We want our own rotary joint actuator for customers who build humanoids and four-legged robots. It should be one closed round unit with the motor and its drive electronics inside, good for a hip, a knee or a shoulder. Plan on 1,500 a year. We have turning and milling in house, and the usual suppliers round us for sheet metal, castings, gears, heat treatment, plating, moulding, printed parts and circuit boards.

It must hold 35 N m continuously (11.9 kg on a 0.3 m link) at up to 100 rpm, give 120 N m in short bursts, and reach 810 degrees a second when lightly loaded. Legs land hard, so the output face sees occasional loads, one at a time: 2,810 N sideways, 6,440 N in or out, or 60 N m of tipping. Play at the output may be 12 arc minutes at most. At switch-on it has to know its output angle to 0.1 degree without a homing move. Keep it within 110 mm diameter, 65 mm length and 1.3 kg without leads. A 7 mm harness for the joints further out runs straight through the middle. It works in dust and splashes, so IP54.

The robot's side is settled. The rear link is a flat aluminium ring with an 82 mm opening and twelve M3 screws on a 90 mm circle, and it can carry heat away. The driven link has eight M5 screws on a 50 mm circle, a 30 mm pilot and two 5 mm dowels on a 52 mm circle. The bus is 48 V, plus or minus 10%, with 633 W continuous for each joint. Power and CAN arrive on one XT30 (2+2) plug.

**Design reasoning**

## What the numbers ask for

Continuous output is 35 N m × 10.47 rad/s = 366 W. The light-load speed of 810°/s is 135 rpm. Peak torque and peak speed together would be 120 × 14.1 = 1,700 W, or 35 A at 48 V. The power socket allows 30 A for moments, so the two are not offered together.

The hard part is length. Motor, reduction, output bearing, sensors and drive share 65 mm, all round a cable way.

## Where the reduction goes

| Choice | Taken | Rejected | Why it loses |
|---|---|---|---|
| Reduction | two planetary stages, 21.9 : 1 | direct drive | 15 mm of this stator gives about 5.9 N m; 120 N m needs some 305 mm |
| | | one planetary stage | its ring is 20.9 times its sun; a 12 mm sun needs a 251 mm ring |
| | | strain wave, 50 : 1 | no play, but the same rotor feels 5.2 times heavier to a landing leg, and 12 arc minutes are allowed |
| First stage | inside the rotor cup | ahead of the rotor | up to 12 mm longer, with the cup left partly empty |
| Output bearing | one crossed roller, 5 mm wide | two 70 × 90 × 10 ball bearings | 15 mm longer: 71 mm |
| Output angle | second encoder on the output | rotor encoder alone | the rotor turns 21.9 times per output turn, and gear play hides 0.16° |

## A motor wrapped round the first stage

Peak torque asks 120 / 21.913 = 5.5 N m of the rotor. The motor is estimated at 5.9 N m at 55 A, so the gears must pass 93%. Continuous torque asks 1.6 N m; the winding is rated at 1.7 N m with 12 A rms.

At 135 rpm the rotor turns at 2,958 rpm. With 5.9 / 55 = 0.107 N m per ampere, each phase generates 0.107 × 310 / 1.5 = 22 V. The lowest bus voltage offers 43.2 / √3 = 25 V.

The rotor runs inside the stator, so the stator can be shrunk into the housing and send its heat to the link. A dowel keys it, because a hot aluminium housing lets go of most of the 0.09 mm grip. Two 15 × 21 × 4 mm ball bearings carry the rotor in a partition, preloaded by a wave washer.

## Teeth, pins and the fixed rings

| Stage | Sun / planets / ring | Module | Planet width | Ratio |
|---|---|---|---|---|
| First | 24 / 3 × 39 / 102 | 0.5 | 7 mm | 5.25 |
| Second | 23 / 4 × 25 / 73 | 0.8 | 10 mm | 4.174 |

At 120 N m each second planet pin carries 120 / (4 × 0.0192) = 1,560 N, and each tooth contact half of that. The pins are held at both ends. The first carrier and second sun float, so the planets centre them and share the load more evenly.

The fixed rings take 120 − 5.5 = 114.5 N m. Twelve M3 screws hold about 180 N m by friction, and two dowels stand behind them.

Play by the sizes is 5.4 arc minutes from the second stage, 2.1 from the first and 2.3 from the needles: 9.8 in all.

## Holding the output through a landing

The crossed roller bearing is 70 × 81 × 5 mm, rated 4,680 N static. Its roller circle is 75.5 mm across, and the output face is 6.5 mm ahead of its middle.

- Sideways: 2,810 + 2 × 2,810 × 6.5 / 75.5 = 3,290 N equivalent.
- Axial: 0.44 × 6,440 = 2,830 N.
- Tipping: 2 × 60,000 / 75.5 = 1,590 N.

An outward pull passes through both bearing clamps. Each is estimated to press with 11 kN, which exceeds 6,440 N. Both clamps stand on a heel and bridge a 0.2 mm gap, so they grip whatever the bearing's exact width.

## Angle sensing and sealing round the cable way

A thin tube, pressed into the output carrier, lines the 8 mm bore and carries a copper target to the rear. Etched coils on the encoder board read it. A chip on the board's other face reads a ring magnet on the rotor nut.

A 72 mm lip seal closes the output, and a 9 mm one seals the cable way where it meets the cover. A 1 mm O-ring, squeezed to 0.8 mm, seals the front ring; 0.6 mm foam, squeezed to 0.4 mm, seals the cover. The link presses the cover's rim onto a metal land, not just onto the foam.

## Pieces and how they are made

At 1,500 a year, metal pieces are cut from bar, tube and plate. The housing's many seats would need machining on a casting too.

| Pieces | Material | Process |
|---|---|---|
| Housing, rear cover | aluminium 6061-T6 | turn, mill, anodise |
| Partition, grease shield | aluminium 6061-T6 | turn; mill the partition |
| Front ring, output carrier, back plate, clamp plate, carrier cheek, target hub | aluminium 7075-T6 | turn, mill; anodise the first two |
| Rotor cup | steel C45 | turn, drill, broach |
| Suns, planets | 16MnCr5 | turn, hob, case-harden, grind bores and seats |
| Ring gears | 42CrMo4 | turn, mill, broach last |
| First carrier | 42CrMo4 | laser, ream, broach, grind |
| Planet pins | 100Cr6 | turn, harden, grind |
| Rotor nut; sun bush | brass C360; phosphor bronze | turn |
| Bearing spacer, sun sleeve | 11SMnPb30 | turn |
| Centre tube; seal sleeve | stainless 304; 303 | saw and grind; turn and grind |
| Port bezel; plugs and button | NBR; silicone | compression mould |
| Light guide; label | PC | turn; die-cut |
| Thermal pads; gasket | silicone; foam | die-cut; laser |
| Boards, encoder target | FR4 | etch; populate the boards |

Bought in: the motor's stator, winding and magnets, bearings, needle cages, seals, connectors, dowels and screws.

## Leads, assembly and service

None of the joint's own leads moves. The motor ends in five pins, and the drive board plugs onto them. Its transistors press 1.5 mm pads into 1.2 mm gaps under the cover.

1. Shrink the stator into the housing from the rear.
2. Guide the rotor and partition in on a mandrel, against the magnets' pull.
3. Screw in the ring gears from the front, then add the greased first stage, the output set and the front ring.
4. Plug in the boards from the rear, push on the encoder target and close the cover.

For service, the joint comes off its link, then the cover comes off with six screws. A puller takes the target's hub off its tube, and four more screws free both boards.

## Check against the brief

One change called for below is not in the model, which still has the output bearing rated 4,680 N static.

| Target | Verdict |
|---|---|
| 110 × 65 mm | met as drawn: 96.5 × 56 mm; to be checked again with the stronger bearing |
| 1.3 kg | the pieces add up to about 1,186 g, which leaves 114 g for the stronger bearing and what grows with it; to be weighed |
| 7 mm harness | met: 8 mm bore throughout |
| 35 N m at 100 rpm | to be tested: needs 94% gear efficiency at the winding's rated 1.7 N m; about 100 W of loss must leave through the link, and the copper carries 13 A/mm², so the winding's temperature has to be worked out before release |
| 120 N m | to be tested: needs 93% gear efficiency at 55 A, and the ring teeth are not hardened: root and flank stresses in both stages must be calculated first |
| 810°/s | to be tested: 22 V needed of 25 V |
| 2,810 N, 6,440 N, 60 N m | missed: one at a time they stay within the bearing's static rating, but the margin is 1.4 sideways and 1.65 in or out, and shocks usually call for 2. Before release the bearing must give way to one rated at least 2 × 3,290 = 6,580 N static, or more if its middle moves back or its roller circle shrinks, which may cost length, diameter and weight. Its size, and a new front end to hold it, have to be worked out: the seat is 81 mm across, the O-ring's groove round it reaches 85.4 mm, and the front screws' threads start at 87 mm. Then to be tested, clamps included |
| 12 arc minutes | not shown yet: 9.8 by nominal sizes leaves 2.2 for the tolerances of teeth, bores and pin holes, which are still to be added up; then to be tested |
| 0.1° at switch-on | to be tested after calibration |
| IP54 | to be tested |
| 633 W | about 366 + 100 = 466 W, to be tested; 633 W at 43.2 V is 14.7 A on a 15 A socket |
| Links and plug | links met: specified circles, pilot and dowels; the 79.5 mm cone enters the 82 mm opening. The plug's fit through the rubber bezel is to be tested |
| 1,500 a year | processes suit it; capacity not costed |

Trade-offs, not all of them settled:

- Gear flanks stay as hobbed or broached. Tooth accuracy and noise are not assured, and the ring teeth have no hard surface. An accuracy grade has to be agreed with the gear supplier, and the suns and planets ground if hobbing can't hold it.
- Carrier pin holes need a 0.02 mm position, closer than a mill usually holds, so every piece is inspected. A trial run must prove our mill, or the holes go to a jig borer.
- The housing takes eight set-ups.
- 2,810 N is also the bearing's dynamic rating. Held constantly, it would use up the bearing in less than a million turns.
- There is no brake, as on most leg joints, so a raised limb falls when power is cut and can strike or crush someone. This stays open: the buyer has yet to say whether the joint needs a holding brake, which the model lacks. Without one, the joint's instructions must warn the robot's builder of it, and call for the limb to be propped or people kept clear.

design.py (build123d, millimetres) builds the pieces and their assembly, and ends with product, the parts list, where each made piece names the folder of its shop programs. Its other words: bodies: what moves as one, the first standing still; joins: how the copies of a body hold; joints: a tree, each at 0 in the pose drawn; couples: gears, screws, belts and cables; cables: drawn only; order: each copy with the way it comes from, and how far; show: about six seconds of the product at work; stands: false if it is held, hung or bolted down; mounted: what a wall, door or bench holds; planet: wheels on a carrier; part_of: the larger machine; yearly: how many are made in a year; spec: the ratings, loads, sizes and flows of such a product; drives: what moves each axis; tools: tool points with their payload; tolerances: datums, sizes and fits that matter, by piece. Part 1 of 3:

FILE: design.py
"""Each piece has the joint's axis as its z and the port toward +x. A size that ends in _AT is a station, measured from the cover's rear face."""

import math

from build123d import *


# Envelope
OUTSIDE_D, LENGTH, BORE_D = 96.5, 56, 8
PORT_DIP = 37
EDGE, LEAD_IN = 0.3, 0.5
PRESS, SLIP, SNUG, BEARING_GRIP = 0.03, 0.04, 0.02, 0.015
PITCH = {2: 0.4, 2.5: 0.45, 3: 0.5, 4: 0.7, 5: 0.8}
CLEARANCE_HOLE = {2: 2.4, 2.5: 2.9, 3: 3.4, 4: 4.5}
PIN_D, PIN_OVERSIZE, PIN_CHAMFER = 3, 0.008, 0.5  # dowels ISO 8734 m6
DRILL_POINT = 140

# Rear cover
FACE_D, CONE_D, BAND_D = 66, 79.5, 95.5
RIM_AT, RIM_T, BORE_CHAMFER = 6, 1.8, 0.8
COVER_WALL, CAVITY_D, HEAT_SEAT_D, HEAT_SEAT_AT = 2.2, 60, 75, 6
SPIGOT_BORE, SPIGOT_L = 82, 1.8
LAND_SEAT_D, LAND_SEAT_AT, LAND_D, LAND_END_AT = 11, 1, 9, 4.2  # the sleeve on which the tube seal runs
BANK_ROOM, BANK_ROOM_R, BANK_ROOM_AT = (8, 17.6, 2.1), 30, 5  # over the capacitors
MOUNT_PCD, MOUNT_N, MOUNT_START, MOUNT_HOLE = 90, 12, 15, 3.1
MOUNT_DEPTH = 7  # M3
COVER_SCREW_PCD, COVER_SCREW_N, COVER_SINK_D = 89.5, 6, 4.8
COVER_SCREW_L, COVER_SCREW_DEPTH = 8, 7  # M2
PORT_XY, PORT, PORT_PROUD = (35.8, 0), (7.8, 16.8, 2.1), 0.2
STRIP_XY, STRIP, STRIP_T = (0, -18), (30, 3, 1), 0.5
LAMP_XY, LAMP_D = (7.8, 12.8), 2.6
GAUGE_XY, BUTTON_XY, SMALL_PLUG_D = (-13, 3.6), (-10.4, 19), 3
STEM_D, STEM_END_AT, RECESS, RECESS_PLAY, SQUEEZE = 2, 2.4, 0.8, 0.1, 0.1
BARB_D, BARB_L, BARB_ROOM_D, BARB_ROOM_AT = 2.9, 0.6, 3.5, 1.5
STEM_SQUEEZE, PLUG_SQUEEZE, BEZEL_SQUEEZE, LIP_SQUEEZE = 0.2, 0.35, 0.15, 0.2  # a side
SERVICE_XY = (3.6, 26)
SERVICE_FLAP = ((-2, (6.8, 4, 1)), (0.5, (8.5, 5.4, 1.5)), (4, (3.8, 4.6, 1)))  # hinge, lid and pull tab: offset, size
CREASE_Y, CREASE_W, CREASE_DEPTH = -2.1, 0.4, 0.3
WINDOW_Y, SERVICE_WINDOW = 0.5, (6, 3.6, 1.1)
NAIL_Y, NAIL_WAY, NAIL_DEPTH = 7.5, (4, 5, 1.1), 1.5  # under the tab's tip and out through the cone
TETHER_Y, TETHER_HOLE, TETHER_BARB_D, TETHER_BARB_AT, TETHER_END_AT = -3, 1.5, 2.4, 5.8, 6.8
BUTTON_HEAD_T, BUTTON_TRAVEL, BUTTON_TIP_D, BUTTON_TIP_AT = 0.6, 0.5, 1.4, 2.35
GASKET_GAP = 0.4
GASKET_T, GASKET_D = 0.6, 87

# Housing and front ring
HOUSING_AT = RIM_AT + RIM_T + GASKET_GAP
LAND_BORE, LAND_BREAK_W = 87.8, 12  # the cover and the robot's link bear on this land, not on the gasket
BAND_END_AT, WAIST_AT, WAIST_D = 16, 37.5, 92.5
SIDE_POCKET_W, SIDE_POCKET_END_AT, SIDE_POCKET_FLOOR = 3, 36.5, 45.3
SIDE_POCKETS = ((0, 17), (90, 9), (180, 17), (270, 9))  # angle, length
FRONT_RING_AT, FRONT_RING_T = 49, 6
NOTCH_W, NOTCH_DEPTH = 7, 3
FRONT_SCREW_L, FRONT_SCREW_DEPTH = 8, 5.8  # M3
STATOR_STOP_D, RELIEF_D, RELIEF_AT, WEB_AT, LUG_AT = 82, 88, 32, 35, 40
HOUSING_HOLLOW, HOUSING_HOLLOW_DEPTH = (44.9, (4, 13, 1.9)), 8.5  # weight-saving pockets between the front screws: radius, size
RING_HOLLOW, RING_HOLLOW_DEPTH = (45.2, (3.4, 12, 1.6)), 3.5
COLLAR_D, COLLAR_L, COLLAR_PLAY = 83, 2, 0.08  # it carries the main bearing's bore on into the front ring, and is that ring's pilot
FRONT_O_RING, O_RING_CORD, FRONT_GLAND_D, FRONT_GLAND_DEPTH = COLLAR_D, 1, 85.4, 0.8  # gland for an O-ring 83 x 1
KEY_ANGLE, KEY_R, KEY_AT, KEY_L = 90, 42.7, 10, 10  # one dowel in the bore's wall clocks stator and partition
EAR_ANGLES, EAR_R, EAR_W, EAR_BLEND, EAR_SCREW_L, EAR_SCREW_DEPTH = (30, 150, 210, 330), 44.1, 4.4, 1.1, 6, 4.8

# Motor
# At 55 A the motor gives 5.9 N m with hot magnets and 1.6 T in the teeth; the rated 1.7 N m take 13 A/mm2.
STATOR_D, STATOR_BORE, STATOR_AT, STACK, SLOTS = 84, 66, 16, 15, 24
STATOR_SHRINK = 0.09  # the housing at 105 C takes 0.083 of it
YOKE, TOOTH_W, SHOE_T, SLOT_MOUTH, END_TURN = 1.8, 3.8, 0.8, 1.6, 2
POLES, MAGNET_T, MAGNET_GAP, AIR_GAP, GLUE_LINE = 28, 2, 1, 0.4, 0.02
CUP_D = STATOR_BORE - 2 * (AIR_GAP + MAGNET_T)
CUP_BORE, CUP_WEB_AT, CUP_WEB_T = 57.6, 17, 1.4
CUP_HOLE_D, CUP_HOLE_PCD, CUP_HOLE_N = 16, 39, 6
LEAD_R, PHASE_ANGLES, SENSE_ANGLE, THERMISTOR_ANGLE = 37, (90, 180, 270), 337.5, 352.5
PLUG_W, PLUG_T, PLUG_OVERHANG, PLUG_TIP_AT = 4, 1, 6, 8.4  # the carrier of the motor's pins; its overhang is in degrees
PHASE_PIN, SENSE_PIN, SENSE_PITCH, PHASE_WAY, SENSE_WAY = 2, 1, 3.6, 6.5, 4.6
RECEPTACLE_D, RECEPTACLE_AT, RECEPTACLE_END_AT = {PHASE_PIN: 3.2, SENSE_PIN: 1.9}, 7.9, 12.4
THERMISTOR, THERMISTOR_WIRE, PHASE_WIRE = (1.6, 3, 1.2), 0.5, 1.6

# Rotor bearings (6702) and partition
BALL_BORE, BALL_D, BALL_W, BALL_INNER_LAND, BALL_OUTER_LAND = 15, 21, 4, 16.8, 19.4
REAR_BALL_AT, FRONT_BALL_AT, WAVE_T = 7.4, 12.7, 0.5
NUT_AT, NUT_THREAD, NUT_PITCH, NUT_COLLAR_D = 5.6, 14, 0.5, 19  # M14 x 0.5
KEY_HOLE_D, KEY_HOLE_PCD, KEY_HOLE_N, KEY_HOLE_DEPTH = 1, 16, 4, 1  # for a pin spanner
THREAD_RELIEF_D, THREAD_RELIEF_AT, THREAD_RELIEF_W = 13.3, 7.3, 1
RING_MAGNET_D, RING_MAGNET_BORE, RING_MAGNET_T = 24, 18, 1.4
PARTITION_AT, PARTITION_T, PARTITION_HUB_D, PARTITION_PAD_D, PARTITION_PAD_END_AT = 10.4, 1.9, 25, 56, 14.5
BOSS_D, SPOKE_W, PARTITION_POCKET, PARTITION_FLOOR_AT, PARTITION_RIM_BORE = 5, 6, (28, 53, 3.2), 13.3, 81.4
LEAD_GROOVE_W, LEAD_GROOVE_DEPTH = 4, 0.8  # they keep the phase leads' enamel off the bare partition

# Gearing: 5.25 x 4.174 = 21.913. Backlash at the output: second stage 5.4, first stage 2.1, needles 2.3, in all 9.8 arc minutes.
PRESSURE_ANGLE, RING_ADDENDUM, WHEEL_FILLET, RING_FILLET = 20, 0.8, 0.38, 0.2
M1, SUN1_Z, PLANET1_Z, RING1_Z, PLANETS1, SHIFT1, BACKLASH1 = 0.5, 24, 39, 102, 3, 0.4, 0.02
M2, SUN2_Z, PLANET2_Z, RING2_Z, PLANETS2, BACKLASH2 = 0.8, 23, 25, 73, 4, 0.015
CASE1, CASE2, HONE_STOCK = 0.12, 0.2, 0.03  # each case is a quarter of its module at most
RATIO1, RATIO2 = 1 + RING1_Z / SUN1_Z, 1 + RING2_Z / SUN2_Z
ORBIT1, ORBIT2 = M1 * (SUN1_Z + PLANET1_Z) / 2, M2 * (SUN2_Z + PLANET2_Z) / 2
PLANET1_AT, PLANET1_W, PIN1_D, RACE1_D, NEEDLES1 = 21.5, 7, 6, 7, (12, 1, 5.2)  # cage K 7 x 9 x 7: count, diameter, length
PLANET2_AT, PLANET2_W, PIN2_D, NEEDLES2 = 34.6, 10, 6, (9, 1.5, 7.8)  # cage K 6 x 9 x 10
PLANET_PIN_PRESS, PLANET_PIN_BORE, NEEDLE_PLAY = 0.02, 3, 0.01
RACE2_D = PIN2_D + PLANET_PIN_PRESS
PLANET1_BORE, PLANET2_BORE = (round(race + 2 * needles[1] + NEEDLE_PLAY, 2) for race, needles in ((RACE1_D, NEEDLES1), (RACE2_D, NEEDLES2)))
WASHER1_D, WASHER1_T, WASHER2_D, WASHER2_T, END_PLAY = 13, 0.2, 12, 0.3, 0.1  # DIN 988 shims
SUN1_AT, SUN1_TEETH_AT, SUN1_END_AT, TUBE_WAY = 11.3, 21.1, 28.4, 9.4
SPLINE1_D, SPLINE1_BORE = 12.2, 11.6  # each sun's shortened teeth are its spline
SHIELD_AT, SHIELD_T, SHIELD_RIM_BORE, SHIELD_GAP, SUN_SLEEVE_D = 18.8, 0.5, 51, 0.15, 15
CHEEK_AT, CHEEK_T, CHEEK_D, CHEEK_BORE, CHEEK_POST_BORE, PLANET1_ROOM_D = 19.7, 1.5, 46, 18, 32, 21.5
CHEEK_SCREW_R, CHEEK_SCREW_SPREAD, CHEEK_SCREW_AT, CHEEK_SCREW_L, CHEEK_SINK_D = 19.5, 12, 23.3, 8, 5  # two M2.5 in each post
CARRIER1_AT, CARRIER1_T, CARRIER1_D, PIN1_SINK_D = 28.8, 2.6, 45, 6.4
SPLINE2_D, SPLINE2_PRESS, SUN2_BORE, SUN2_END_AT = 19, 0.05, 11, 44.8
SUN1_SHANK, SUN2_SHANK = SPLINE1_D - SNUG, SPLINE2_D + SPLINE2_PRESS
BUSH_BORE, BUSH_FLANGE_D, BUSH_FLANGE_T, BUSH_NOSE = 9.3, 14, 1.1, 0.2  # clear of the tube, so that sun and carrier float
RING1_AT, RING1_TEETH_AT, RING1_W, RING1_D, RING1_BORE, RING1_PILOT = 19, 21, 7.8, 55, 53, 61
DOG_N, DOG_W, DOG_T, DOG_NOTCH, DOG_ROOT_D = 6, 6, 1.2, 1.4, 58
RING2_AT, RING2_TEETH_AT, RING2_END_AT, RING2_D, RING2_RELIEF = 31.3, 34.3, 44.6, 65, 0.4
LUG_N, LUG_W, LUG_T, LUG_D, LUG_CORNER, LUG_BLEND, LUG_HOLE_R = 14, 6.4, 3, 76.6, 2.6, 1.6, 35.5
RING_SCREW_L, RING_PIN_L, RING_PIN_DEPTH, RING_PIN_SEAT = 8, 6, 3, 2.98  # twelve M3 hold 180 N m by friction, and two dowels
RING_PIN_SLOT = (3.5, PIN_D + SLIP)  # radial, so that the pilot alone centres the ring: length, width

# Output
# Crossed roller bearing 70 x 81 x 5; its ratings, 2810 N dynamic and 4680 N static, are the joint's.
MAIN_BORE, MAIN_D, MAIN_W, MAIN_AT, MAIN_INNER_LAND, MAIN_OUTER_LAND = 70, 81, 5, 47, 73, 77
MAIN_FIT = 0.03  # cold, the housing is this tight and the hub this loose; near 55 C both are size for size
CLAMP_GAP, HEEL_W = 0.2, 1.2  # both clamps bridge a gap from their heel to the bearing, whatever its width
MAIN_SHOULDER_AT = MAIN_AT + MAIN_W
OUTPUT_AT, FLANGE_D, SEAL_D, SEAL_W = 45, 72, 78, 2.5
FLANGE_PCD, FLANGE_N, FLANGE_DEPTH, PILOT_D, PILOT_DEPTH = 50, 8, 7.5, 30, 3  # M5 and an H7 pilot
DOWEL_D, DOWEL_DEPTH, DOWEL_PCD = 5, 5, 52  # H7 for ISO 2338 pins
CLAMP_D, CLAMP_T, SUN2_WAY = 72.5, 3.2, 25
CLAMP_SCREW_R, CLAMP_SCREW_N, CLAMP_SCREW_L, CLAMP_SCREW_DEPTH, CLAMP_SINK_D = 32, 12, 8, 5.6, 5.7  # M2.5
BACK_AT, BACK_T, BACK_D, POST_D, POST_BORE, POST_STEP_AT, PLANET_ROOM_D = 31.7, 2.5, 52, 56, 31, 34.6, 23
POST_START, POST_SCREW_R, POST_SCREW_AT, POST_SCREW_L, POST_SCREW_DEPTH, POST_NOTCH_W = 45, 24, 39, 12, 7.2, 7.6  # M4
POST_PIN_R, POST_PIN_L, POST_PIN_DEPTH, POST_PIN_SLIP_D = 18.5, 8, 4.2, 3.02  # the dowels are tight in the carrier and slide in the back plate
PIN2_AT, PIN2_L, PIN2_SEAT_D, PIN2_SINK_D = 31.8, 20, 5, 6.2
PIN_POSITION = 0.02  # the zone of every pin and dowel hole in both carriers; each piece's holes are reamed in one set-up
TUBE_D, TUBE_AT, TUBE_END_AT, TUBE_FLAT_R, TUBE_FLAT_L = 9, 6.8, 52, 4.3, 4.5

# Boards
TARGET_AT, TARGET_T, TARGET_D, TARGET_BORE = 2.8, 0.8, 28, 14.3
HUB_AT, HUB_D, HUB_NECK_AT, HUB_NECK_D, HUB_SEAT_L = 2.6, 15, 5.2, 11, 4
TUBE_SEAL_D, TUBE_SEAL_W, PULL_GROOVE_D, PULL_GROOVE_AT, PULL_GROOVE_W = 13, 2, 9, 5.3, 1
ENCODER_AT, ENCODER_T, ENCODER, ENCODER_BORE = 4.2, 1, (43, 43, 3.8), 15.8
COARSE_R, FINE_R, FINE_WAVES = 9.4, 11.8, 16  # the output encoder's two tracks
DRIVE_AT, DRIVE_T, DRIVE_D, DRIVE_BORE = 8.2, 1.6, 81, 26
BOARD_SCREW_R, BOARD_SCREW_N, BOARD_SCREW_START, BOARD_SCREW_L, BOARD_HOLE, SPACER_D = 25, 4, 45, 10, 2.2, 4  # M2
BANK_N, BANK_START, BANK_R, BANK_WINDOW = 4, 41.5, 33.5, (10, 17.6, 2.1)  # the 48 V link's capacitors
SOCKET, SOCKET_AT, SOCKET_L, SOCKET_PLAY = (5.4, 14, 1), 4.6, 6.8, 0.2
# The mating face of an XT30 (2+2): 48 V and ground 5 apart, CAN high and low 2 apart across one end.
SOCKET_PINS = (((0, 4.3), 2), ((0, -0.7), 2), ((1, -4.8), 0.8), ((-1, -4.8), 0.8))  # place, diameter
SOCKET_TAIL_X, SOCKET_TAILS = 30.4, ((4.3, 1.6), (-0.7, 1.6), (-5.8, 0.7), (-3.8, 0.7))  # place, diameter
SOCKET_BED_XY, SOCKET_BED = (33.9, 0), (10.2, 15, 1.6)
FET, FET_R, FET_OFFSET = (5, 6, 1), 33, 5.5  # SuperSO8
PAD, PAD_T = (6, 18, 1), 1.5
LINK_XY, LINK = (0, -17.5), (6.6, 3.8, 2.2)  # Hirose DF12, 3 mm stack
SERVICE_SOCKET = (5, 2.9, 4.25)  # JST SH, three poles


def polar(r, angle):
    return r * math.cos(math.radians(angle)), r * math.sin(math.radians(angle))


def spaced(count, start=0):
    return [start + 360 * k / count for k in range(count)]


def grown(size, by):
    """A rounded rectangle (width, height, corner), larger all round."""
    return size[0] + 2 * by, size[1] + 2 * by, size[2] + by


def chamfered(points):
    """The corners of a closed half section; (r, z, c) has a chamfer of c."""
    corners = []
    for k, (r, z, *chamfer_size) in enumerate(points):
        if not chamfer_size:
            corners.append((r, z))
            continue
        for other in (points[k - 1], points[(k + 1) % len(points)]):
            share = chamfer_size[0] / math.dist((r, z), other[:2])
            corners.append((r + (other[0] - r) * share, z + (other[1] - z) * share))
    return corners


def half_section(points, origin=0):
    with BuildSketch(Plane.XZ) as sketch:
        with BuildLine():
            Polyline([(r, z - origin) for r, z in chamfered(points)], close=True)
        make_face()
    return sketch.sketch


def ring_section(outside, bore, length, edge=0):
    corners = [(bore / 2, 0), (outside / 2, 0), (outside / 2, length), (bore / 2, length)]
    return [(*corner, edge) for corner in corners] if edge else corners


def drilled_depth(thread, depth):
    return depth + 2 * PITCH[thread]


def point_length(d):
    return d / 2 / math.tan(math.radians(DRILL_POINT / 2))


def blind_hole(d, depth, drill, drill_depth, mouth):
    """A tapped or reamed hole with its chamfer and drill point, from z = 0 downward."""
    with BuildPart() as hole:
        revolve(half_section([(0, 0), (d / 2 + mouth, 0), (d / 2, -mouth), (d / 2, -depth), (drill / 2, -depth),
                              (drill / 2, -drill_depth), (0, -drill_depth - point_length(drill))]), Axis.Z)
    return hole.part


THREAD_MOUTH, REAM_STOCK, REAM_ROOM = 0.1, 0.2, 0.6


def tapped_hole(thread, depth):
    return blind_hole(thread, depth, thread - PITCH[thread], drilled_depth(thread, depth), THREAD_MOUTH)


def reamed_hole(d, depth):
    return blind_hole(d, depth, round(d - REAM_STOCK, 1), depth + REAM_ROOM, EDGE)


def tip_d(module, teeth, shift=0):
    return module * (teeth + 2 + 2 * shift)


def flanks(module, teeth, shift, thinning, low, high, low_fillet=0, high_fillet=0):
    """Both involute flanks of every tooth between two radii, as points in order round the wheel; the first tooth points along x."""
    alpha, pitch_r = math.radians(PRESSURE_ANGLE), module * teeth / 2
    base_r = pitch_r * math.cos(alpha)
    at_base = (module * (math.pi / 2 + 2 * shift * math.tan(alpha)) - thinning) / (2 * pitch_r) + math.tan(alpha) - alpha

    def blend(rise, radius):
        rise = min(max(rise, 0), radius)
        return radius - math.sqrt(rise * (2 * radius - rise))

    def half_angle(r):
        roll = math.acos(min(base_r / r, 1))
        return math.degrees(at_base - math.tan(roll) + roll + (blend(r - low, low_fillet) - blend(high - r, high_fillet)) / r)

    shares = (0, 0.03, 0.09, 0.18, 0.3, 0.45, 0.6, 0.8, 1) if low_fillet or high_fillet else (0, 0.2, 0.4, 0.6, 0.8, 1)
    radii = sorted(high - (high - low) * share if high_fillet else low + (high - low) * share for share in shares)
    return [[polar(r, middle + side * half_angle(r)) for r in radii[::-side]] for middle in spaced(teeth) for side in (-1, 1)]


def wheel_flanks(module, teeth, shift, backlash):
    tip = tip_d(module, teeth, shift) / 2
    return flanks(module, teeth, shift, backlash, tip - 2.25 * module, tip + 0.1 * module, WHEEL_FILLET * module)


def ring_bore(module, teeth, shift=0):
    return module * (teeth + 2 * shift - 2 * RING_ADDENDUM)


def ring_flanks(module, teeth, shift, backlash):
    tip, root = ring_bore(module, teeth, shift) / 2, module * (teeth / 2 + shift + 1.25)
    return flanks(module, teeth, shift, -backlash, tip - 0.1 * module, root, high_fillet=RING_FILLET * module)


def rotor_spline_flanks():
    return flanks(M1, SUN1_Z, SHIFT1, 0, SPLINE1_BORE / 2 - 0.1 * M1, SPLINE1_D / 2)


def carrier_spline_flanks():
    return flanks(M2, SUN2_Z, 0, 0, M2 * (SUN2_Z / 2 - RING_ADDENDUM), SPLINE2_D / 2)


def toothed(flank_points):
    with BuildSketch() as sketch:
        with BuildLine():
            add([Edge.make_spline([Vector(p) for p in flank]) for flank in flank_points])
            add([Edge.make_line(a[-1], b[0]) for a, b in zip(flank_points, flank_points[1:] + flank_points[:1])])
        make_face()
    return sketch.sketch


def service_flap(play=0):
    with BuildSketch() as sketch:
        for place, size in SERVICE_FLAP:
            with Locations((0, place)):
                RectangleRounded(*grown(size, play))
    return sketch.sketch


def radial_bars(angles, inner, outer, width, corner):
    with BuildSketch() as sketch:
        with Locations([Rot(0, 0, angle) * Pos((inner + outer) / 2, 0) for angle in angles]):
            if corner == width / 2:
                SlotOverall(outer - inner, width)
            else:
                RectangleRounded(outer - inner, width, corner)
    return sketch.sketch


def disc_with(bars, d, blend):
    """A disc with arms, blended where they leave it."""
    with BuildSketch() as sketch:
        Circle(d / 2)
        add(bars)
        fillet([v for v in sketch.vertices() if abs(math.hypot(v.X, v.Y) - d / 2) < 1e-3 and abs(v.Y) > 1e-3], blend)
    return sketch.sketch


# ---- Shell

GASKET_AT = RIM_AT + RIM_T
COVER_SECTION = [
    (BORE_D / 2, 0, BORE_CHAMFER), (FACE_D / 2, 0), (CONE_D / 2, RIM_AT), (BAND_D / 2, RIM_AT, EDGE), (BAND_D / 2, GASKET_AT),
    ((STATOR_D - 2 * SLIP) / 2, GASKET_AT), ((STATOR_D - 2 * SLIP) / 2, GASKET_AT + SPIGOT_L, EDGE), (SPIGOT_BORE / 2, GASKET_AT + SPIGOT_L, EDGE),
    (SPIGOT_BORE / 2, GASKET_AT), (HEAT_SEAT_D / 2 + GASKET_AT - HEAT_SEAT_AT, GASKET_AT), (HEAT_SEAT_D / 2, HEAT_SEAT_AT),
    (CAVITY_D / 2, HEAT_SEAT_AT, EDGE), (CAVITY_D / 2, COVER_WALL), (LAND_SEAT_D / 2, COVER_WALL, END_PLAY),
    (LAND_SEAT_D / 2, LAND_SEAT_AT), (BORE_D / 2, LAND_SEAT_AT)]
WINDOW_XY, NAIL_XY, TETHER_XY = ((SERVICE_XY[0], SERVICE_XY[1] + y) for y in (WINDOW_Y, NAIL_Y, TETHER_Y))
BANK_ANGLES = spaced(BANK_N, BANK_START)


def make_rear_cover():
    with BuildPart() as cover:
        revolve(half_section(COVER_SECTION), Axis.Z)
        with BuildSketch():
            with PolarLocations(MOUNT_PCD / 2, MOUNT_N, MOUNT_START):
                Circle(MOUNT_HOLE / 2)
            with Locations(PORT_XY):
                RectangleRounded(*PORT)
            with Locations(WINDOW_XY):
                RectangleRounded(*SERVICE_WINDOW)
            with Locations(TETHER_XY):
                Circle(TETHER_HOLE / 2)
            with Locations(LAMP_XY, GAUGE_XY, BUTTON_XY):
                Circle(STEM_D / 2)
        extrude(amount=GASKET_AT + SPIGOT_L, mode=Mode.SUBTRACT)
        with BuildSketch():
            with Locations(SERVICE_XY):
                add(service_flap(RECESS_PLAY))
            with Locations(GAUGE_XY):
                Circle(SMALL_PLUG_D / 2)
            with Locations(LAMP_XY):
                Circle(LAMP_D / 2)
        extrude(amount=RECESS, mode=Mode.SUBTRACT)
        with BuildSketch():
            with Locations(BUTTON_XY):
                Circle(SMALL_PLUG_D / 2)
        extrude(amount=BUTTON_HEAD_T + BUTTON_TRAVEL, mode=Mode.SUBTRACT)
        with BuildSketch():
            with Locations(NAIL_XY):
                RectangleRounded(*NAIL_WAY)
        extrude(amount=NAIL_DEPTH, mode=Mode.SUBTRACT)
        with BuildSketch(Plane.XY.offset(BANK_ROOM_AT)):
            with PolarLocations(BANK_ROOM_R, BANK_N, BANK_START):
                RectangleRounded(*BANK_ROOM)
        extrude(amount=HEAT_SEAT_AT - BANK_ROOM_AT, mode=Mode.SUBTRACT)
        with BuildSketch():
            with Locations(STRIP_XY):
                RectangleRounded(*grown(STRIP, RECESS_PLAY))
        extrude(amount=STRIP_T, mode=Mode.SUBTRACT)
        with BuildSketch(Plane.XY.offset(BARB_ROOM_AT)):
            with Locations(GAUGE_XY, BUTTON_XY):
                Circle(BARB_ROOM_D / 2)
        extrude(amount=COVER_WALL - BARB_ROOM_AT, mode=Mode.SUBTRACT)
        with Locations(Location((0, 0, RIM_AT), (180, 0, 0))):
            with PolarLocations(COVER_SCREW_PCD / 2, COVER_SCREW_N):
                CounterSinkHole(CLEARANCE_HOLE[2] / 2, COVER_SINK_D / 2, RIM_T, 90)
    return cover.part


WAIST_DROP = (BAND_D - WAIST_D) / 2
WAIST_CURVE = ((WAIST_AT - BAND_END_AT) ** 2 + WAIST_DROP ** 2) / (2 * WAIST_DROP)
EAR_SEAT_AT, COLLAR_END_AT = PARTITION_AT + PARTITION_T, FRONT_RING_AT + COLLAR_L
HOUSING_SECTION = [
    (STATOR_D / 2, HOUSING_AT, EDGE), (LAND_BORE / 2, HOUSING_AT), (LAND_BORE / 2, GASKET_AT), (BAND_D / 2, GASKET_AT, LEAD_IN),
    (BAND_D / 2, BAND_END_AT), (WAIST_D / 2, WAIST_AT),
    (OUTSIDE_D / 2, WAIST_AT + (OUTSIDE_D - WAIST_D) / 2), (OUTSIDE_D / 2, FRONT_RING_AT, EDGE), ((COLLAR_D - COLLAR_PLAY) / 2, FRONT_RING_AT),
    ((COLLAR_D - COLLAR_PLAY) / 2, COLLAR_END_AT, EDGE), ((MAIN_D - MAIN_FIT) / 2, COLLAR_END_AT, EDGE),
    ((MAIN_D - MAIN_FIT) / 2, MAIN_AT), (MAIN_OUTER_LAND / 2, MAIN_AT, EDGE), (MAIN_OUTER_LAND / 2, LUG_AT), (RING2_D / 2, LUG_AT, LEAD_IN),
    (RING2_D / 2, WEB_AT, EDGE), (STATOR_STOP_D / 2, WEB_AT), (STATOR_STOP_D / 2, STATOR_AT + STACK), (STATOR_D / 2, STATOR_AT + STACK)]
KEY_XY = polar(KEY_R, KEY_ANGLE)
LAND_BREAK_ANGLES = (*EAR_ANGLES, KEY_ANGLE)
RING_PIN_XY = [polar(LUG_HOLE_R, angle) for angle in spaced(2)]
RING_SCREW_XY = [polar(LUG_HOLE_R, angle) for angle in spaced(LUG_N) if angle % 180]


def ear_pockets(angles=EAR_ANGLES):
    corner = EAR_W / 2 + RECESS_PLAY
    return radial_bars(angles, STATOR_D / 2 - EAR_W, EAR_R + corner, EAR_W + 2 * EAR_BLEND, corner)


def land_breaks(angles=LAND_BREAK_ANGLES, play=0):
    """Where the gasket goes round the ear pockets and the key."""
    return radial_bars(angles, (STATOR_D - LAND_BREAK_W) / 2, (BAND_D + LAND_BREAK_W) / 2, LAND_BREAK_W - 2 * play, 0.35 * LAND_BREAK_W)


def hollows(radius, size, count=MOUNT_N):
    with BuildSketch() as sketch:
        with PolarLocations(radius, count):
            RectangleRounded(*size)
    return sketch.sketch


def make_housing():
    corners = [(r, z - HOUSING_AT) for r, z in chamfered(HOUSING_SECTION)]
    waist = corners.index((WAIST_D / 2, WAIST_AT - HOUSING_AT))
    with BuildPart() as housing:
        with BuildSketch(Plane.XZ):
            with BuildLine():
                Polyline(corners[waist:] + corners[:waist])
                TangentArc(corners[waist - 1], corners[waist], tangent=(0, 1))
            make_face()
        revolve(axis=Axis.Z)
        with BuildSketch(Plane.XY.offset(RELIEF_AT - HOUSING_AT)):
            Circle(RELIEF_D / 2)
        extrude(amount=WEB_AT - RELIEF_AT, mode=Mode.SUBTRACT)
        extrude(land_breaks(), -GASKET_GAP, mode=Mode.SUBTRACT)
        extrude(ear_pockets(), EAR_SEAT_AT - HOUSING_AT, mode=Mode.SUBTRACT)
        with BuildSketch():
            with Locations(KEY_XY):
                Circle(PIN_D / 2)
        extrude(amount=KEY_AT + KEY_L - HOUSING_AT, mode=Mode.SUBTRACT)
        with BuildSketch(Plane.XY.offset(WEB_AT - HOUSING_AT)):
            with Locations(RING_SCREW_XY):
                Circle(3 / 2)  # M3
        extrude(amount=LUG_AT - WEB_AT, mode=Mode.SUBTRACT)
        with Locations([(*xy, LUG_AT - HOUSING_AT) for xy in RING_PIN_XY]):
            add(reamed_hole(RING_PIN_SEAT, RING_PIN_DEPTH), mode=Mode.SUBTRACT)
        with BuildSketch(Plane.XY.offset(FRONT_RING_AT - HOUSING_AT)):
            add(hollows(*HOUSING_HOLLOW))
        extrude(amount=-HOUSING_HOLLOW_DEPTH, mode=Mode.SUBTRACT)
        for angle, length in SIDE_POCKETS:
            with BuildSketch(Plane((*polar(SIDE_POCKET_FLOOR, angle), SIDE_POCKET_END_AT - length / 2 - HOUSING_AT), (0, 0, 1), (*polar(1, angle), 0))):
                SlotOverall(length, SIDE_POCKET_W)
            extrude(amount=OUTSIDE_D / 2 - SIDE_POCKET_FLOOR, mode=Mode.SUBTRACT)
        with Locations(Location((0, 0, -GASKET_GAP), (180, 0, 0))):
            with PolarLocations(MOUNT_PCD / 2, MOUNT_N, MOUNT_START):
                add(tapped_hole(3, MOUNT_DEPTH), mode=Mode.SUBTRACT)
            with PolarLocations(COVER_SCREW_PCD / 2, COVER_SCREW_N):
                add(tapped_hole(2, COVER_SCREW_DEPTH), mode=Mode.SUBTRACT)
            with Locations([(*polar(EAR_R, angle), GASKET_AT - EAR_SEAT_AT) for angle in EAR_ANGLES]):
                add(tapped_hole(2, EAR_SCREW_DEPTH), mode=Mode.SUBTRACT)
        with Locations((0, 0, FRONT_RING_AT - HOUSING_AT)):
            with PolarLocations(MOUNT_PCD / 2, MOUNT_N, MOUNT_START):
                add(tapped_hole(3, FRONT_SCREW_DEPTH), mode=Mode.SUBTRACT)
    return housing.part


SEAL_AT = FRONT_RING_AT + FRONT_RING_T - SEAL_W
FRONT_HEEL_R = OUTSIDE_D / 2 - HEEL_W
FRONT_RING_SECTION = [
    (FRONT_HEEL_R, FRONT_RING_AT), (OUTSIDE_D / 2, FRONT_RING_AT, EDGE), (OUTSIDE_D / 2, SEAL_AT + SEAL_W, LEAD_IN), (SEAL_D / 2, SEAL_AT + SEAL_W, EDGE),
    (SEAL_D / 2, SEAL_AT), (MAIN_OUTER_LAND / 2, SEAL_AT), (MAIN_OUTER_LAND / 2, MAIN_SHOULDER_AT), (MAIN_D / 2 + CLAMP_GAP, MAIN_SHOULDER_AT),
    (MAIN_D / 2 + CLAMP_GAP, COLLAR_END_AT + CLAMP_GAP), (COLLAR_D / 2, COLLAR_END_AT + CLAMP_GAP),
    (COLLAR_D / 2, FRONT_RING_AT + FRONT_GLAND_DEPTH, END_PLAY), (FRONT_GLAND_D / 2, FRONT_RING_AT + FRONT_GLAND_DEPTH),
    (FRONT_GLAND_D / 2, FRONT_RING_AT + CLAMP_GAP), (FRONT_HEEL_R, FRONT_RING_AT + CLAMP_GAP)]


def notches(angles=spaced(MOUNT_N, MOUNT_START)):
    return radial_bars(angles, (MOUNT_PCD - NOTCH_W) / 2, OUTSIDE_D / 2 + NOTCH_W, NOTCH_W, NOTCH_W / 2)


def make_front_ring():
    """It stands on its outer edge and on the main bearing's outer ring, which takes a third of the screws' pull: 11 kN, at 270 MPa in this ring."""
    with BuildPart() as ring:
        revolve(half_section(FRONT_RING_SECTION, FRONT_RING_AT), Axis.Z)
        with BuildSketch(Plane.XY.offset(FRONT_RING_T)):
            add(notches())
        extrude(amount=-NOTCH_DEPTH, mode=Mode.SUBTRACT)
        extrude(hollows(*RING_HOLLOW), RING_HOLLOW_DEPTH, mode=Mode.SUBTRACT)
        with PolarLocations(MOUNT_PCD / 2, MOUNT_N, MOUNT_START):
            Hole(CLEARANCE_HOLE[3] / 2)
    return ring.part


def gasket_outline():
    with BuildSketch() as sketch:
        add(disc_with(land_breaks(play=EDGE), GASKET_D, LEAD_IN))
        Circle(BAND_D / 2 - SQUEEZE, mode=Mode.INTERSECT)
        Circle(STATOR_D / 2, mode=Mode.SUBTRACT)
    return sketch.sketch


def make_cover_gasket():
    with BuildPart() as gasket:
        extrude(gasket_outline(), GASKET_T)
    return gasket.part


def bezel_crown(base):
    """The cover's cone, carried on past the port on both sides."""
    slope = RIM_AT / (CONE_D - FACE_D) * 2
    inner, outer = PORT_XY[0] - PORT[0] / 2 - 1, PORT_XY[0] + PORT[0] / 2 + 1
    return half_section([(inner, (inner - FACE_D / 2) * slope - PORT_PROUD), (outer, (outer - FACE_D / 2) * slope - PORT_PROUD), (outer, base), (inner, base)])


def make_port_bezel():
    with BuildPart() as bezel:
        with BuildSketch():
            with Locations(PORT_XY):
                RectangleRounded(*grown(PORT, BEZEL_SQUEEZE))
                RectangleRounded(*grown(SOCKET, -BEZEL_SQUEEZE), mode=Mode.SUBTRACT)
        extrude(amount=GASKET_AT)
        chamfer(bezel.edges().group_by(Axis.Z)[-1], EDGE + BEZEL_SQUEEZE)
        revolve(bezel_crown(DRIVE_AT), Axis.Z, mode=Mode.INTERSECT)
    return bezel.part


def make_service_plug():
    """Pulled by its tab, it slides out on a barbed tether and swings aside."""
    tether = TETHER_HOLE / 2 + SQUEEZE
    with BuildPart() as leg:
        revolve(half_section([(0, RECESS), (tether, RECESS), (tether, TETHER_BARB_AT), (TETHER_BARB_D / 2, TETHER_BARB_AT),
                              (TETHER_HOLE / 2 - EDGE, TETHER_END_AT), (0, TETHER_END_AT)]), Axis.Z)
    with BuildPart() as plug:
        extrude(service_flap(), RECESS)
        with BuildSketch(Plane((0, WINDOW_Y, 0))):
            RectangleRounded(*grown(SERVICE_WINDOW, PLUG_SQUEEZE))
        extrude(amount=STEM_END_AT)
        with BuildSketch(Plane((0, WINDOW_Y, STEM_END_AT))):
            RectangleRounded(*grown(SERVICE_WINDOW, BARB_L))
        extrude(amount=BARB_L + EDGE)
        chamfer(plug.edges().group_by(Axis.Z)[-1], BARB_L + RECESS_PLAY)
        with Locations((0, TETHER_Y)):
            add(leg.part)
        with BuildSketch(Plane((0, CREASE_Y, 0))):
            Rectangle(2 * SERVICE_WINDOW[0], CREASE_W)
        extrude(amount=CREASE_DEPTH, mode=Mode.SUBTRACT)
    return plug.part


def stud_section(head, stem, *tip):
    return [(0, 0), (head / 2, 0), (head / 2, RECESS), (stem / 2, RECESS), *tip, (0, tip[-1][1])]


def make_small_plug():
    stem, barb_at = STEM_D + 2 * STEM_SQUEEZE, COVER_WALL - BARB_L
    with BuildPart() as plug:
        revolve(half_section(stud_section(SMALL_PLUG_D, stem, (stem / 2, barb_at), (BARB_D / 2, barb_at), (STEM_D / 2 - RECESS_PLAY, COVER_WALL))), Axis.Z)
    return plug.part


def make_zero_button():
    """Its head seals in the cover and springs back; its barb keeps it in, and its tip presses the switch."""
    head, stem = SMALL_PLUG_D / 2 + BEZEL_SQUEEZE, STEM_D / 2 - RECESS_PLAY
    with BuildPart() as button:
        revolve(half_section([(0, 0), (head, 0), (head, BUTTON_HEAD_T), (stem, BUTTON_HEAD_T), (stem, BARB_ROOM_AT), (BARB_D / 2 - RECESS_PLAY, BARB_ROOM_AT),
                              (BUTTON_TIP_D / 2, BUTTON_TIP_AT), (0, BUTTON_TIP_AT)]), Axis.Z)
    return button.part


SEAL_SLEEVE_SECTION = [
    (BORE_D / 2, LAND_SEAT_AT), ((LAND_SEAT_D - SLIP) / 2, LAND_SEAT_AT, 0.2), ((LAND_SEAT_D - SLIP) / 2, COVER_WALL), (LAND_D / 2, COVER_WALL),
    (LAND_D / 2, LAND_END_AT, EDGE), (BORE_D / 2, LAND_END_AT)]


def make_seal_sleeve():
    """It lines the bore's mouth and reaches into the target hub, where the tube seal runs on it."""
    with BuildPart() as sleeve:
        revolve(half_section(SEAL_SLEEVE_SECTION, LAND_SEAT_AT), Axis.Z)
    return sleeve.part


LIGHT_GUIDE_SECTION = stud_section(LAMP_D - 2 * SLIP, STEM_D - SLIP, ((STEM_D - SLIP) / 2, STEM_END_AT, EDGE))


def make_light_guide():
    with BuildPart() as guide:
        revolve(half_section(LIGHT_GUIDE_SECTION), Axis.Z)
    return guide.part


def make_label_strip():
    with BuildPart() as strip:
        with BuildSketch():
            RectangleRounded(*STRIP)
        extrude(amount=STRIP_T)
    return strip.part


def make_thermal_pad():
    with BuildPart() as pad:
        with BuildSketch():
            RectangleRounded(*PAD)
        extrude(amount=PAD_T)
    return pad.part


# ---- Motor

BOSS_AT, HUB_END_AT = DRIVE_AT + DRIVE_T, FRONT_BALL_AT + BALL_W
PARTITION_BLANK_D, PILOT_BAND_AT = 2 * EAR_R + EAR_W + 2 * EDGE, EAR_SEAT_AT + END_PLAY
PARTITION_SECTION = [
    (BALL_D / 2, REAR_BALL_AT, EDGE), (PARTITION_HUB_D / 2, REAR_BALL_AT, EDGE), (PARTITION_HUB_D / 2, BOSS_AT), (PARTITION_PAD_D / 2, BOSS_AT),
    (PARTITION_PAD_D / 2, PARTITION_AT), (PARTITION_BLANK_D / 2, PARTITION_AT), (PARTITION_BLANK_D / 2, EAR_SEAT_AT), ((STATOR_D - SLIP) / 2, EAR_SEAT_AT),
    ((STATOR_D - SLIP) / 2, PARTITION_PAD_END_AT, LEAD_IN), (PARTITION_HUB_D / 2, PARTITION_PAD_END_AT), (PARTITION_HUB_D / 2, HUB_END_AT, EDGE),
    ((BALL_D - BEARING_GRIP) / 2, HUB_END_AT, EDGE), ((BALL_D - BEARING_GRIP) / 2, FRONT_BALL_AT), (BALL_OUTER_LAND / 2, FRONT_BALL_AT),
    (BALL_OUTER_LAND / 2, REAR_BALL_AT + BALL_W + WAVE_T), (BALL_D / 2, REAR_BALL_AT + BALL_W + WAVE_T)]


def partition_outline():
    """The milled edge between the ears stays clear of the bore; the turned band in front of it is the pilot, g6 in H7."""
    return disc_with(radial_bars(EAR_ANGLES, LEAD_R, EAR_R + EAR_W / 2, EAR_W, EAR_W / 2), STATOR_D - 2 * END_PLAY, EAR_BLEND)


def board_clearance():
    """What is taken off the partition's rear face, so that the drive board lies on four bosses."""
    with BuildSketch() as sketch:
        Circle(LEAD_R)
        Circle(PARTITION_HUB_D / 2, mode=Mode.SUBTRACT)
        with PolarLocations(BOARD_SCREW_R, BOARD_SCREW_N, BOARD_SCREW_START):
            Circle(BOSS_D / 2, mode=Mode.SUBTRACT)
    return sketch.sketch


def partition_pockets():
    inner, outer, corner = PARTITION_POCKET
    with BuildSketch() as sketch:
        Circle(outer / 2)
        Circle(inner / 2, mode=Mode.SUBTRACT)
        with PolarLocations(outer / 2, BOARD_SCREW_N, BOARD_SCREW_START):
            Rectangle(outer, SPOKE_W, mode=Mode.SUBTRACT)
        fillet([v for v in sketch.vertices() if abs(v.Y) > 1e-3], corner)
    return sketch.sketch


PHASE_XY = [polar(LEAD_R, angle) for angle in PHASE_ANGLES]
SENSE_XY = [polar(LEAD_R, SENSE_ANGLE + side * math.degrees(SENSE_PITCH / 2 / LEAD_R)) for side in (-1, 1)]
KEY_NOTCH_D = PIN_D + SLIP
PHASE_LEAD_R, LEAD_GROOVE_AT = LEAD_R - (PLUG_W + PHASE_WIRE) / 2, EAR_SEAT_AT - LEAD_GROOVE_DEPTH


def phase_lead_ends(angle):
    return polar(PHASE_LEAD_R, angle + 360 / SLOTS), polar(PHASE_LEAD_R, angle)


def lead_groove():
    """Over a phase lead whose pin lies on the x axis."""
    start, end = map(Vector, phase_lead_ends(0))
    with BuildSketch() as sketch:
        SlotCenterPoint((start + end) / 2, end, LEAD_GROOVE_W)
    return sketch.sketch


def sense_way():
    with BuildSketch() as sketch:
        with PolarLocations(LEAD_R, 1, SENSE_ANGLE):
            SlotCenterToCenter(SENSE_PITCH, SENSE_WAY, 90)
    return sketch.sketch


def make_partition():
    with BuildPart() as partition:
        revolve(half_section(PARTITION_SECTION, REAR_BALL_AT), Axis.Z)
        with BuildSketch():
            Circle(OUTSIDE_D / 2)
            add(partition_outline(), mode=Mode.SUBTRACT)
        extrude(amount=PILOT_BAND_AT - REAR_BALL_AT, mode=Mode.SUBTRACT)
        extrude(board_clearance(), PARTITION_AT - REAR_BALL_AT, mode=Mode.SUBTRACT)
        extrude(partition_pockets(), PARTITION_FLOOR_AT - REAR_BALL_AT, mode=Mode.SUBTRACT)
        with BuildSketch():
            with Locations(SOCKET_BED_XY):
                RectangleRounded(*SOCKET_BED)
        extrude(amount=SOCKET_AT + SOCKET_L - REAR_BALL_AT, mode=Mode.SUBTRACT)
        with Locations([polar(EAR_R, angle) for angle in EAR_ANGLES]):
            Hole(BOARD_HOLE / 2)
        with BuildSketch(Plane.XY.offset(EAR_SEAT_AT - REAR_BALL_AT)):
            Circle(PARTITION_RIM_BORE / 2)
            Circle(PARTITION_PAD_D / 2, mode=Mode.SUBTRACT)
        extrude(amount=PARTITION_PAD_END_AT - EAR_SEAT_AT, mode=Mode.SUBTRACT)
        with BuildSketch(Plane.XY.offset(LEAD_GROOVE_AT - REAR_BALL_AT)):
            with Locations([Rot(0, 0, angle) for angle in PHASE_ANGLES]):
                add(lead_groove())
        extrude(amount=LEAD_GROOVE_DEPTH, mode=Mode.SUBTRACT)
        with BuildSketch():
            with PolarLocations(BANK_R, BANK_N, BANK_START):
                RectangleRounded(*BANK_WINDOW)
            with Locations(PHASE_XY):
                Circle(PHASE_WAY / 2)
            add(sense_way())
            with Locations(KEY_XY):
                Circle(KEY_NOTCH_D / 2)
        extrude(amount=HUB_END_AT - REAR_BALL_AT, mode=Mode.SUBTRACT)
        with PolarLocations(BOARD_SCREW_R, BOARD_SCREW_N, BOARD_SCREW_START):
            Hole(2 / 2)  # M2
    return partition.part


CUP_END_AT, CUP_FLOOR_AT = STATOR_AT + STACK, CUP_WEB_AT + CUP_WEB_T
ROTOR_SECTION = [
    (SPLINE1_BORE / 2, NUT_AT), (NUT_THREAD / 2, NUT_AT, EDGE), (NUT_THREAD / 2, THREAD_RELIEF_AT + THREAD_RELIEF_W),
    (BALL_BORE / 2, THREAD_RELIEF_AT + THREAD_RELIEF_W, EDGE), (BALL_BORE / 2, HUB_END_AT), (BALL_INNER_LAND / 2, HUB_END_AT), (BALL_INNER_LAND / 2, CUP_WEB_AT),
    (CUP_D / 2, CUP_WEB_AT, EDGE), (CUP_D / 2, CUP_END_AT, EDGE), (CUP_BORE / 2, CUP_END_AT, EDGE),
    (CUP_BORE / 2, CUP_FLOOR_AT), (SPLINE1_BORE / 2, CUP_FLOOR_AT, 0.2)]


def make_rotor_cup():
    with BuildPart() as cup:
        revolve(half_section(ROTOR_SECTION, NUT_AT), Axis.Z)
        revolve(half_section(ring_section(NUT_THREAD, THREAD_RELIEF_D, THREAD_RELIEF_W), NUT_AT - THREAD_RELIEF_AT), Axis.Z, mode=Mode.SUBTRACT)
        with PolarLocations(CUP_HOLE_PCD / 2, CUP_HOLE_N):
            Hole(CUP_HOLE_D / 2)
        extrude(toothed(rotor_spline_flanks()), CUP_FLOOR_AT - NUT_AT, mode=Mode.SUBTRACT)
    return cup.part


NUT_SECTION = [
    (NUT_THREAD / 2, NUT_AT), ((RING_MAGNET_BORE - SLIP) / 2, NUT_AT, END_PLAY), ((RING_MAGNET_BORE - SLIP) / 2, NUT_AT + RING_MAGNET_T),
    (NUT_COLLAR_D / 2, NUT_AT + RING_MAGNET_T), (NUT_COLLAR_D / 2, REAR_BALL_AT - 2 * END_PLAY), (BALL_INNER_LAND / 2, REAR_BALL_AT), (NUT_THREAD / 2, REAR_BALL_AT)]


def make_rotor_nut():
    with BuildPart() as nut:
        revolve(half_section(NUT_SECTION, NUT_AT), Axis.Z)
        with BuildSketch():
            with PolarLocations(KEY_HOLE_PCD / 2, KEY_HOLE_N):
                Circle(KEY_HOLE_D / 2)
        extrude(amount=KEY_HOLE_DEPTH, mode=Mode.SUBTRACT)
    return nut.part


SPACER_SECTION = ring_section(BALL_INNER_LAND, BALL_BORE + END_PLAY, FRONT_BALL_AT - REAR_BALL_AT - BALL_W)


def make_bearing_spacer():
    with BuildPart() as spacer:
        revolve(half_section(SPACER_SECTION), Axis.Z)
    return spacer.part


# ---- Gearing

SUN1, PLANET1, RING1 = (M1, SUN1_Z, SHIFT1, BACKLASH1), (M1, PLANET1_Z, -SHIFT1, BACKLASH1), (M1, RING1_Z, -SHIFT1, BACKLASH1)

SUN2, PLANET2, RING2 = (M2, SUN2_Z, 0, BACKLASH2), (M2, PLANET2_Z, 0, BACKLASH2), (M2, RING2_Z, 0, BACKLASH2)
SUN1_SECTION = [
    (TUBE_WAY / 2, SUN1_AT, 0.2), (SUN1_SHANK / 2, SUN1_AT, EDGE), (SUN1_SHANK / 2, SUN1_TEETH_AT),
    (tip_d(*SUN1[:3]) / 2, SUN1_TEETH_AT), (tip_d(*SUN1[:3]) / 2, SUN1_END_AT, EDGE), (TUBE_WAY / 2, SUN1_END_AT, EDGE)]
SUN2_SECTION = [
    (SUN2_BORE / 2, CARRIER1_AT, EDGE), (SUN2_SHANK / 2, CARRIER1_AT, EDGE), (SUN2_SHANK / 2, CARRIER1_AT + CARRIER1_T),
    (tip_d(*SUN2[:3]) / 2, CARRIER1_AT + CARRIER1_T), (tip_d(*SUN2[:3]) / 2, SUN2_END_AT, EDGE), (SUN2_BORE / 2, SUN2_END_AT, EDGE)]
PLANET1_SECTION = ring_section(tip_d(*PLANET1[:3]), PLANET1_BORE, PLANET1_W, EDGE)
PLANET2_SECTION = ring_section(tip_d(*PLANET2[:3]), PLANET2_BORE, PLANET2_W, EDGE)


def gear(section, teeth):
    origin = section[0][1]
    with BuildPart() as wheel:
        revolve(half_section(section, origin), Axis.Z)
        extrude(toothed(wheel_flanks(*teeth)), LENGTH, both=True, mode=Mode.INTERSECT)
    return wheel.part


def make_first_sun():
    return gear(SUN1_SECTION, SUN1)


def make_first_planet():
    return gear(PLANET1_SECTION, PLANET1)


def make_second_sun():
    return gear(SUN2_SECTION, SUN2)


def make_second_planet():
    return gear(PLANET2_SECTION, PLANET2)


SUN_SLEEVE_SECTION = ring_section(SUN_SLEEVE_D, SPLINE1_D, SUN1_TEETH_AT - CUP_FLOOR_AT, 0.2)


def make_sun_sleeve():
    """It covers the first sun's spline where that passes through the grease shield."""
    with BuildPart() as sleeve:
        revolve(half_section(SUN_SLEEVE_SECTION), Axis.Z)
    return sleeve.part


SHIELD_SECTION = [
    (SUN_SLEEVE_D / 2 + SHIELD_GAP, SHIELD_AT), ((RING1_BORE - END_PLAY) / 2, SHIELD_AT), ((RING1_BORE - END_PLAY) / 2, RING1_TEETH_AT, EDGE),
    (SHIELD_RIM_BORE / 2, RING1_TEETH_AT), (SHIELD_RIM_BORE / 2, SHIELD_AT + SHIELD_T), (SUN_SLEEVE_D / 2 + SHIELD_GAP, SHIELD_AT + SHIELD_T)]


def make_grease_shield():
    """It stands still, and shuts the gears off from the motor but for a gap seal round the sun sleeve."""
    with BuildPart() as shield:
        revolve(half_section(SHIELD_SECTION, SHIELD_AT), Axis.Z)
    return shield.part


DOG_D = RING2_D - RING2_RELIEF
RING1_SECTION = [
    (RING1_BORE / 2, RING1_AT, EDGE), (RING1_D / 2, RING1_AT, EDGE), (RING1_D / 2, RING2_AT), (DOG_D / 2, RING2_AT), (DOG_D / 2, RING2_AT + DOG_T, EDGE),
    ((RING1_PILOT - SNUG) / 2, RING2_AT + DOG_T), ((RING1_PILOT - SNUG) / 2, RING2_TEETH_AT, EDGE), (RING1_BORE / 2, RING2_TEETH_AT, 2),
    (RING1_BORE / 2, RING1_TEETH_AT + RING1_W), (ring_bore(*RING1[:3]) / 2, RING1_TEETH_AT + RING1_W, EDGE), (ring_bore(*RING1[:3]) / 2, RING1_TEETH_AT),
    (RING1_BORE / 2, RING1_TEETH_AT)]


def dog_outline():
    return disc_with(radial_bars(spaced(DOG_N), RING1_BORE / 2, DOG_D / 2 - EDGE, DOG_W - SLIP, EDGE), DOG_ROOT_D, LUG_BLEND)


def make_first_ring_gear():
    """Its pilot turns freely in the second ring until the dogs drop into their notches."""
    with BuildPart() as ring:
        revolve(half_section(RING1_SECTION, RING1_AT), Axis.Z)
        with BuildSketch():
            Circle(MAIN_D / 2)
            add(dog_outline(), mode=Mode.SUBTRACT)
        extrude(amount=RING2_AT + DOG_NOTCH - RING1_AT, mode=Mode.SUBTRACT)
        extrude(toothed(ring_flanks(*RING1)), RING1_TEETH_AT + RING1_W - RING1_AT, mode=Mode.SUBTRACT)
    return ring.part


RING2_SECTION = [
    (RING1_PILOT / 2, RING2_AT, EDGE), (DOG_D / 2, RING2_AT, EDGE), (DOG_D / 2, WEB_AT - LEAD_IN), ((RING2_D - SLIP) / 2, WEB_AT), ((RING2_D - SLIP) / 2, LUG_AT),
    (LUG_D / 2 + EDGE, LUG_AT), (LUG_D / 2 + EDGE, LUG_AT + LUG_T), (DOG_D / 2, LUG_AT + LUG_T), (DOG_D / 2, RING2_END_AT, EDGE),
    (ring_bore(*RING2[:3]) / 2, RING2_END_AT, EDGE), (ring_bore(*RING2[:3]) / 2, RING2_TEETH_AT), (RING1_PILOT / 2, RING2_TEETH_AT)]


def lug_outline():
    return disc_with(radial_bars(spaced(LUG_N), RING2_D / 2 - LUG_W, LUG_D / 2, LUG_W, LUG_CORNER), RING2_D + RING2_RELIEF, LUG_BLEND)


def dowel_slots(count=len(RING_PIN_XY)):
    with BuildSketch() as sketch:
        with PolarLocations(LUG_HOLE_R, count):
            SlotOverall(*RING_PIN_SLOT)
    return sketch.sketch


def make_second_ring_gear():
    """It slides into the housing's web, g6 in H7, turns until its slots drop over two dowels, and is screwed down by its lugs."""
    with BuildPart() as ring:
        revolve(half_section(RING2_SECTION, RING2_AT), Axis.Z)
        extrude(lug_outline(), RING2_END_AT - RING2_AT, mode=Mode.INTERSECT)
        with Locations(RING_SCREW_XY):
            Hole(CLEARANCE_HOLE[3] / 2)
        extrude(dowel_slots(), RING2_END_AT - RING2_AT, mode=Mode.SUBTRACT)
        with BuildSketch():
            with PolarLocations(DOG_D / 2, DOG_N):
                Rectangle(DOG_W, DOG_W)
        extrude(amount=DOG_NOTCH, mode=Mode.SUBTRACT)
        extrude(toothed(ring_flanks(*RING2)), RING2_END_AT - RING2_AT, mode=Mode.SUBTRACT)
    return ring.part


CHEEK_SCREW_XY = [polar(CHEEK_SCREW_R, angle + side * CHEEK_SCREW_SPREAD) for angle in spaced(PLANETS1, 180 / PLANETS1) for side in (-1, 1)]


def make_first_carrier():
    with BuildPart() as carrier:
        with BuildSketch():
            Circle(CARRIER1_D / 2)
        extrude(amount=CARRIER1_T)
        with Locations(Rot(180, 0, 0)):
            with PolarLocations(ORBIT1, PLANETS1):
                CounterSinkHole(PIN1_D / 2, PIN1_SINK_D / 2, CARRIER1_T, 90)
        with Locations(CHEEK_SCREW_XY):
            Hole(2.5 / 2)  # M2.5
        extrude(toothed(carrier_spline_flanks()), CARRIER1_T, mode=Mode.SUBTRACT)
    return carrier.part


CHEEK_FACE_AT = CHEEK_AT + CHEEK_T
CHEEK_SECTION = [
    (CHEEK_BORE / 2, CHEEK_AT, EDGE), (CHEEK_D / 2, CHEEK_AT, EDGE), (CHEEK_D / 2, CARRIER1_AT, EDGE), (CHEEK_POST_BORE / 2, CARRIER1_AT),
    (CHEEK_POST_BORE / 2, CHEEK_FACE_AT), (CHEEK_BORE / 2, CHEEK_FACE_AT)]


def make_carrier_cheek():
    """The first carrier's rear half: it bears the pins' other ends, and stands on three wide posts."""
    with BuildPart() as cheek:
        revolve(half_section(CHEEK_SECTION, CHEEK_AT), Axis.Z)
        with BuildSketch(Plane.XY.offset(CHEEK_T)):
            with PolarLocations(ORBIT1, PLANETS1):
                Circle(PLANET1_ROOM_D / 2)
        extrude(amount=CARRIER1_AT - CHEEK_FACE_AT, mode=Mode.SUBTRACT)
        with PolarLocations(ORBIT1, PLANETS1):
            Hole(PIN1_D / 2)
        with Locations([Location((*xy, 0), (180, 0, 0)) for xy in CHEEK_SCREW_XY]):
            CounterBoreHole(CLEARANCE_HOLE[2.5] / 2, CHEEK_SINK_D / 2, CHEEK_SCREW_AT - CHEEK_AT)
    return cheek.part


PIN1_SEATS = (PIN1_D - NEEDLE_PLAY, PIN1_D + PLANET_PIN_PRESS)  # in the cheek, in the carrier
PIN1_SECTION = [
    (PLANET_PIN_BORE / 2, CHEEK_AT), (PIN1_SEATS[0] / 2, CHEEK_AT, EDGE), (PIN1_SEATS[0] / 2, CHEEK_FACE_AT + SLIP), (RACE1_D / 2, CHEEK_FACE_AT + SLIP, END_PLAY),
    (RACE1_D / 2, CARRIER1_AT), (PIN1_SEATS[1] / 2, CARRIER1_AT), (PIN1_SEATS[1] / 2, CARRIER1_AT + CARRIER1_T, EDGE), (PLANET_PIN_BORE / 2, CARRIER1_AT + CARRIER1_T)]
PIN2_END_D, RACE2_FROM = PIN2_SEAT_D - SNUG, BACK_AT + BACK_T - PIN2_AT
PIN2_END_L = RACE2_FROM - (RACE2_D - PIN2_END_D) / 2
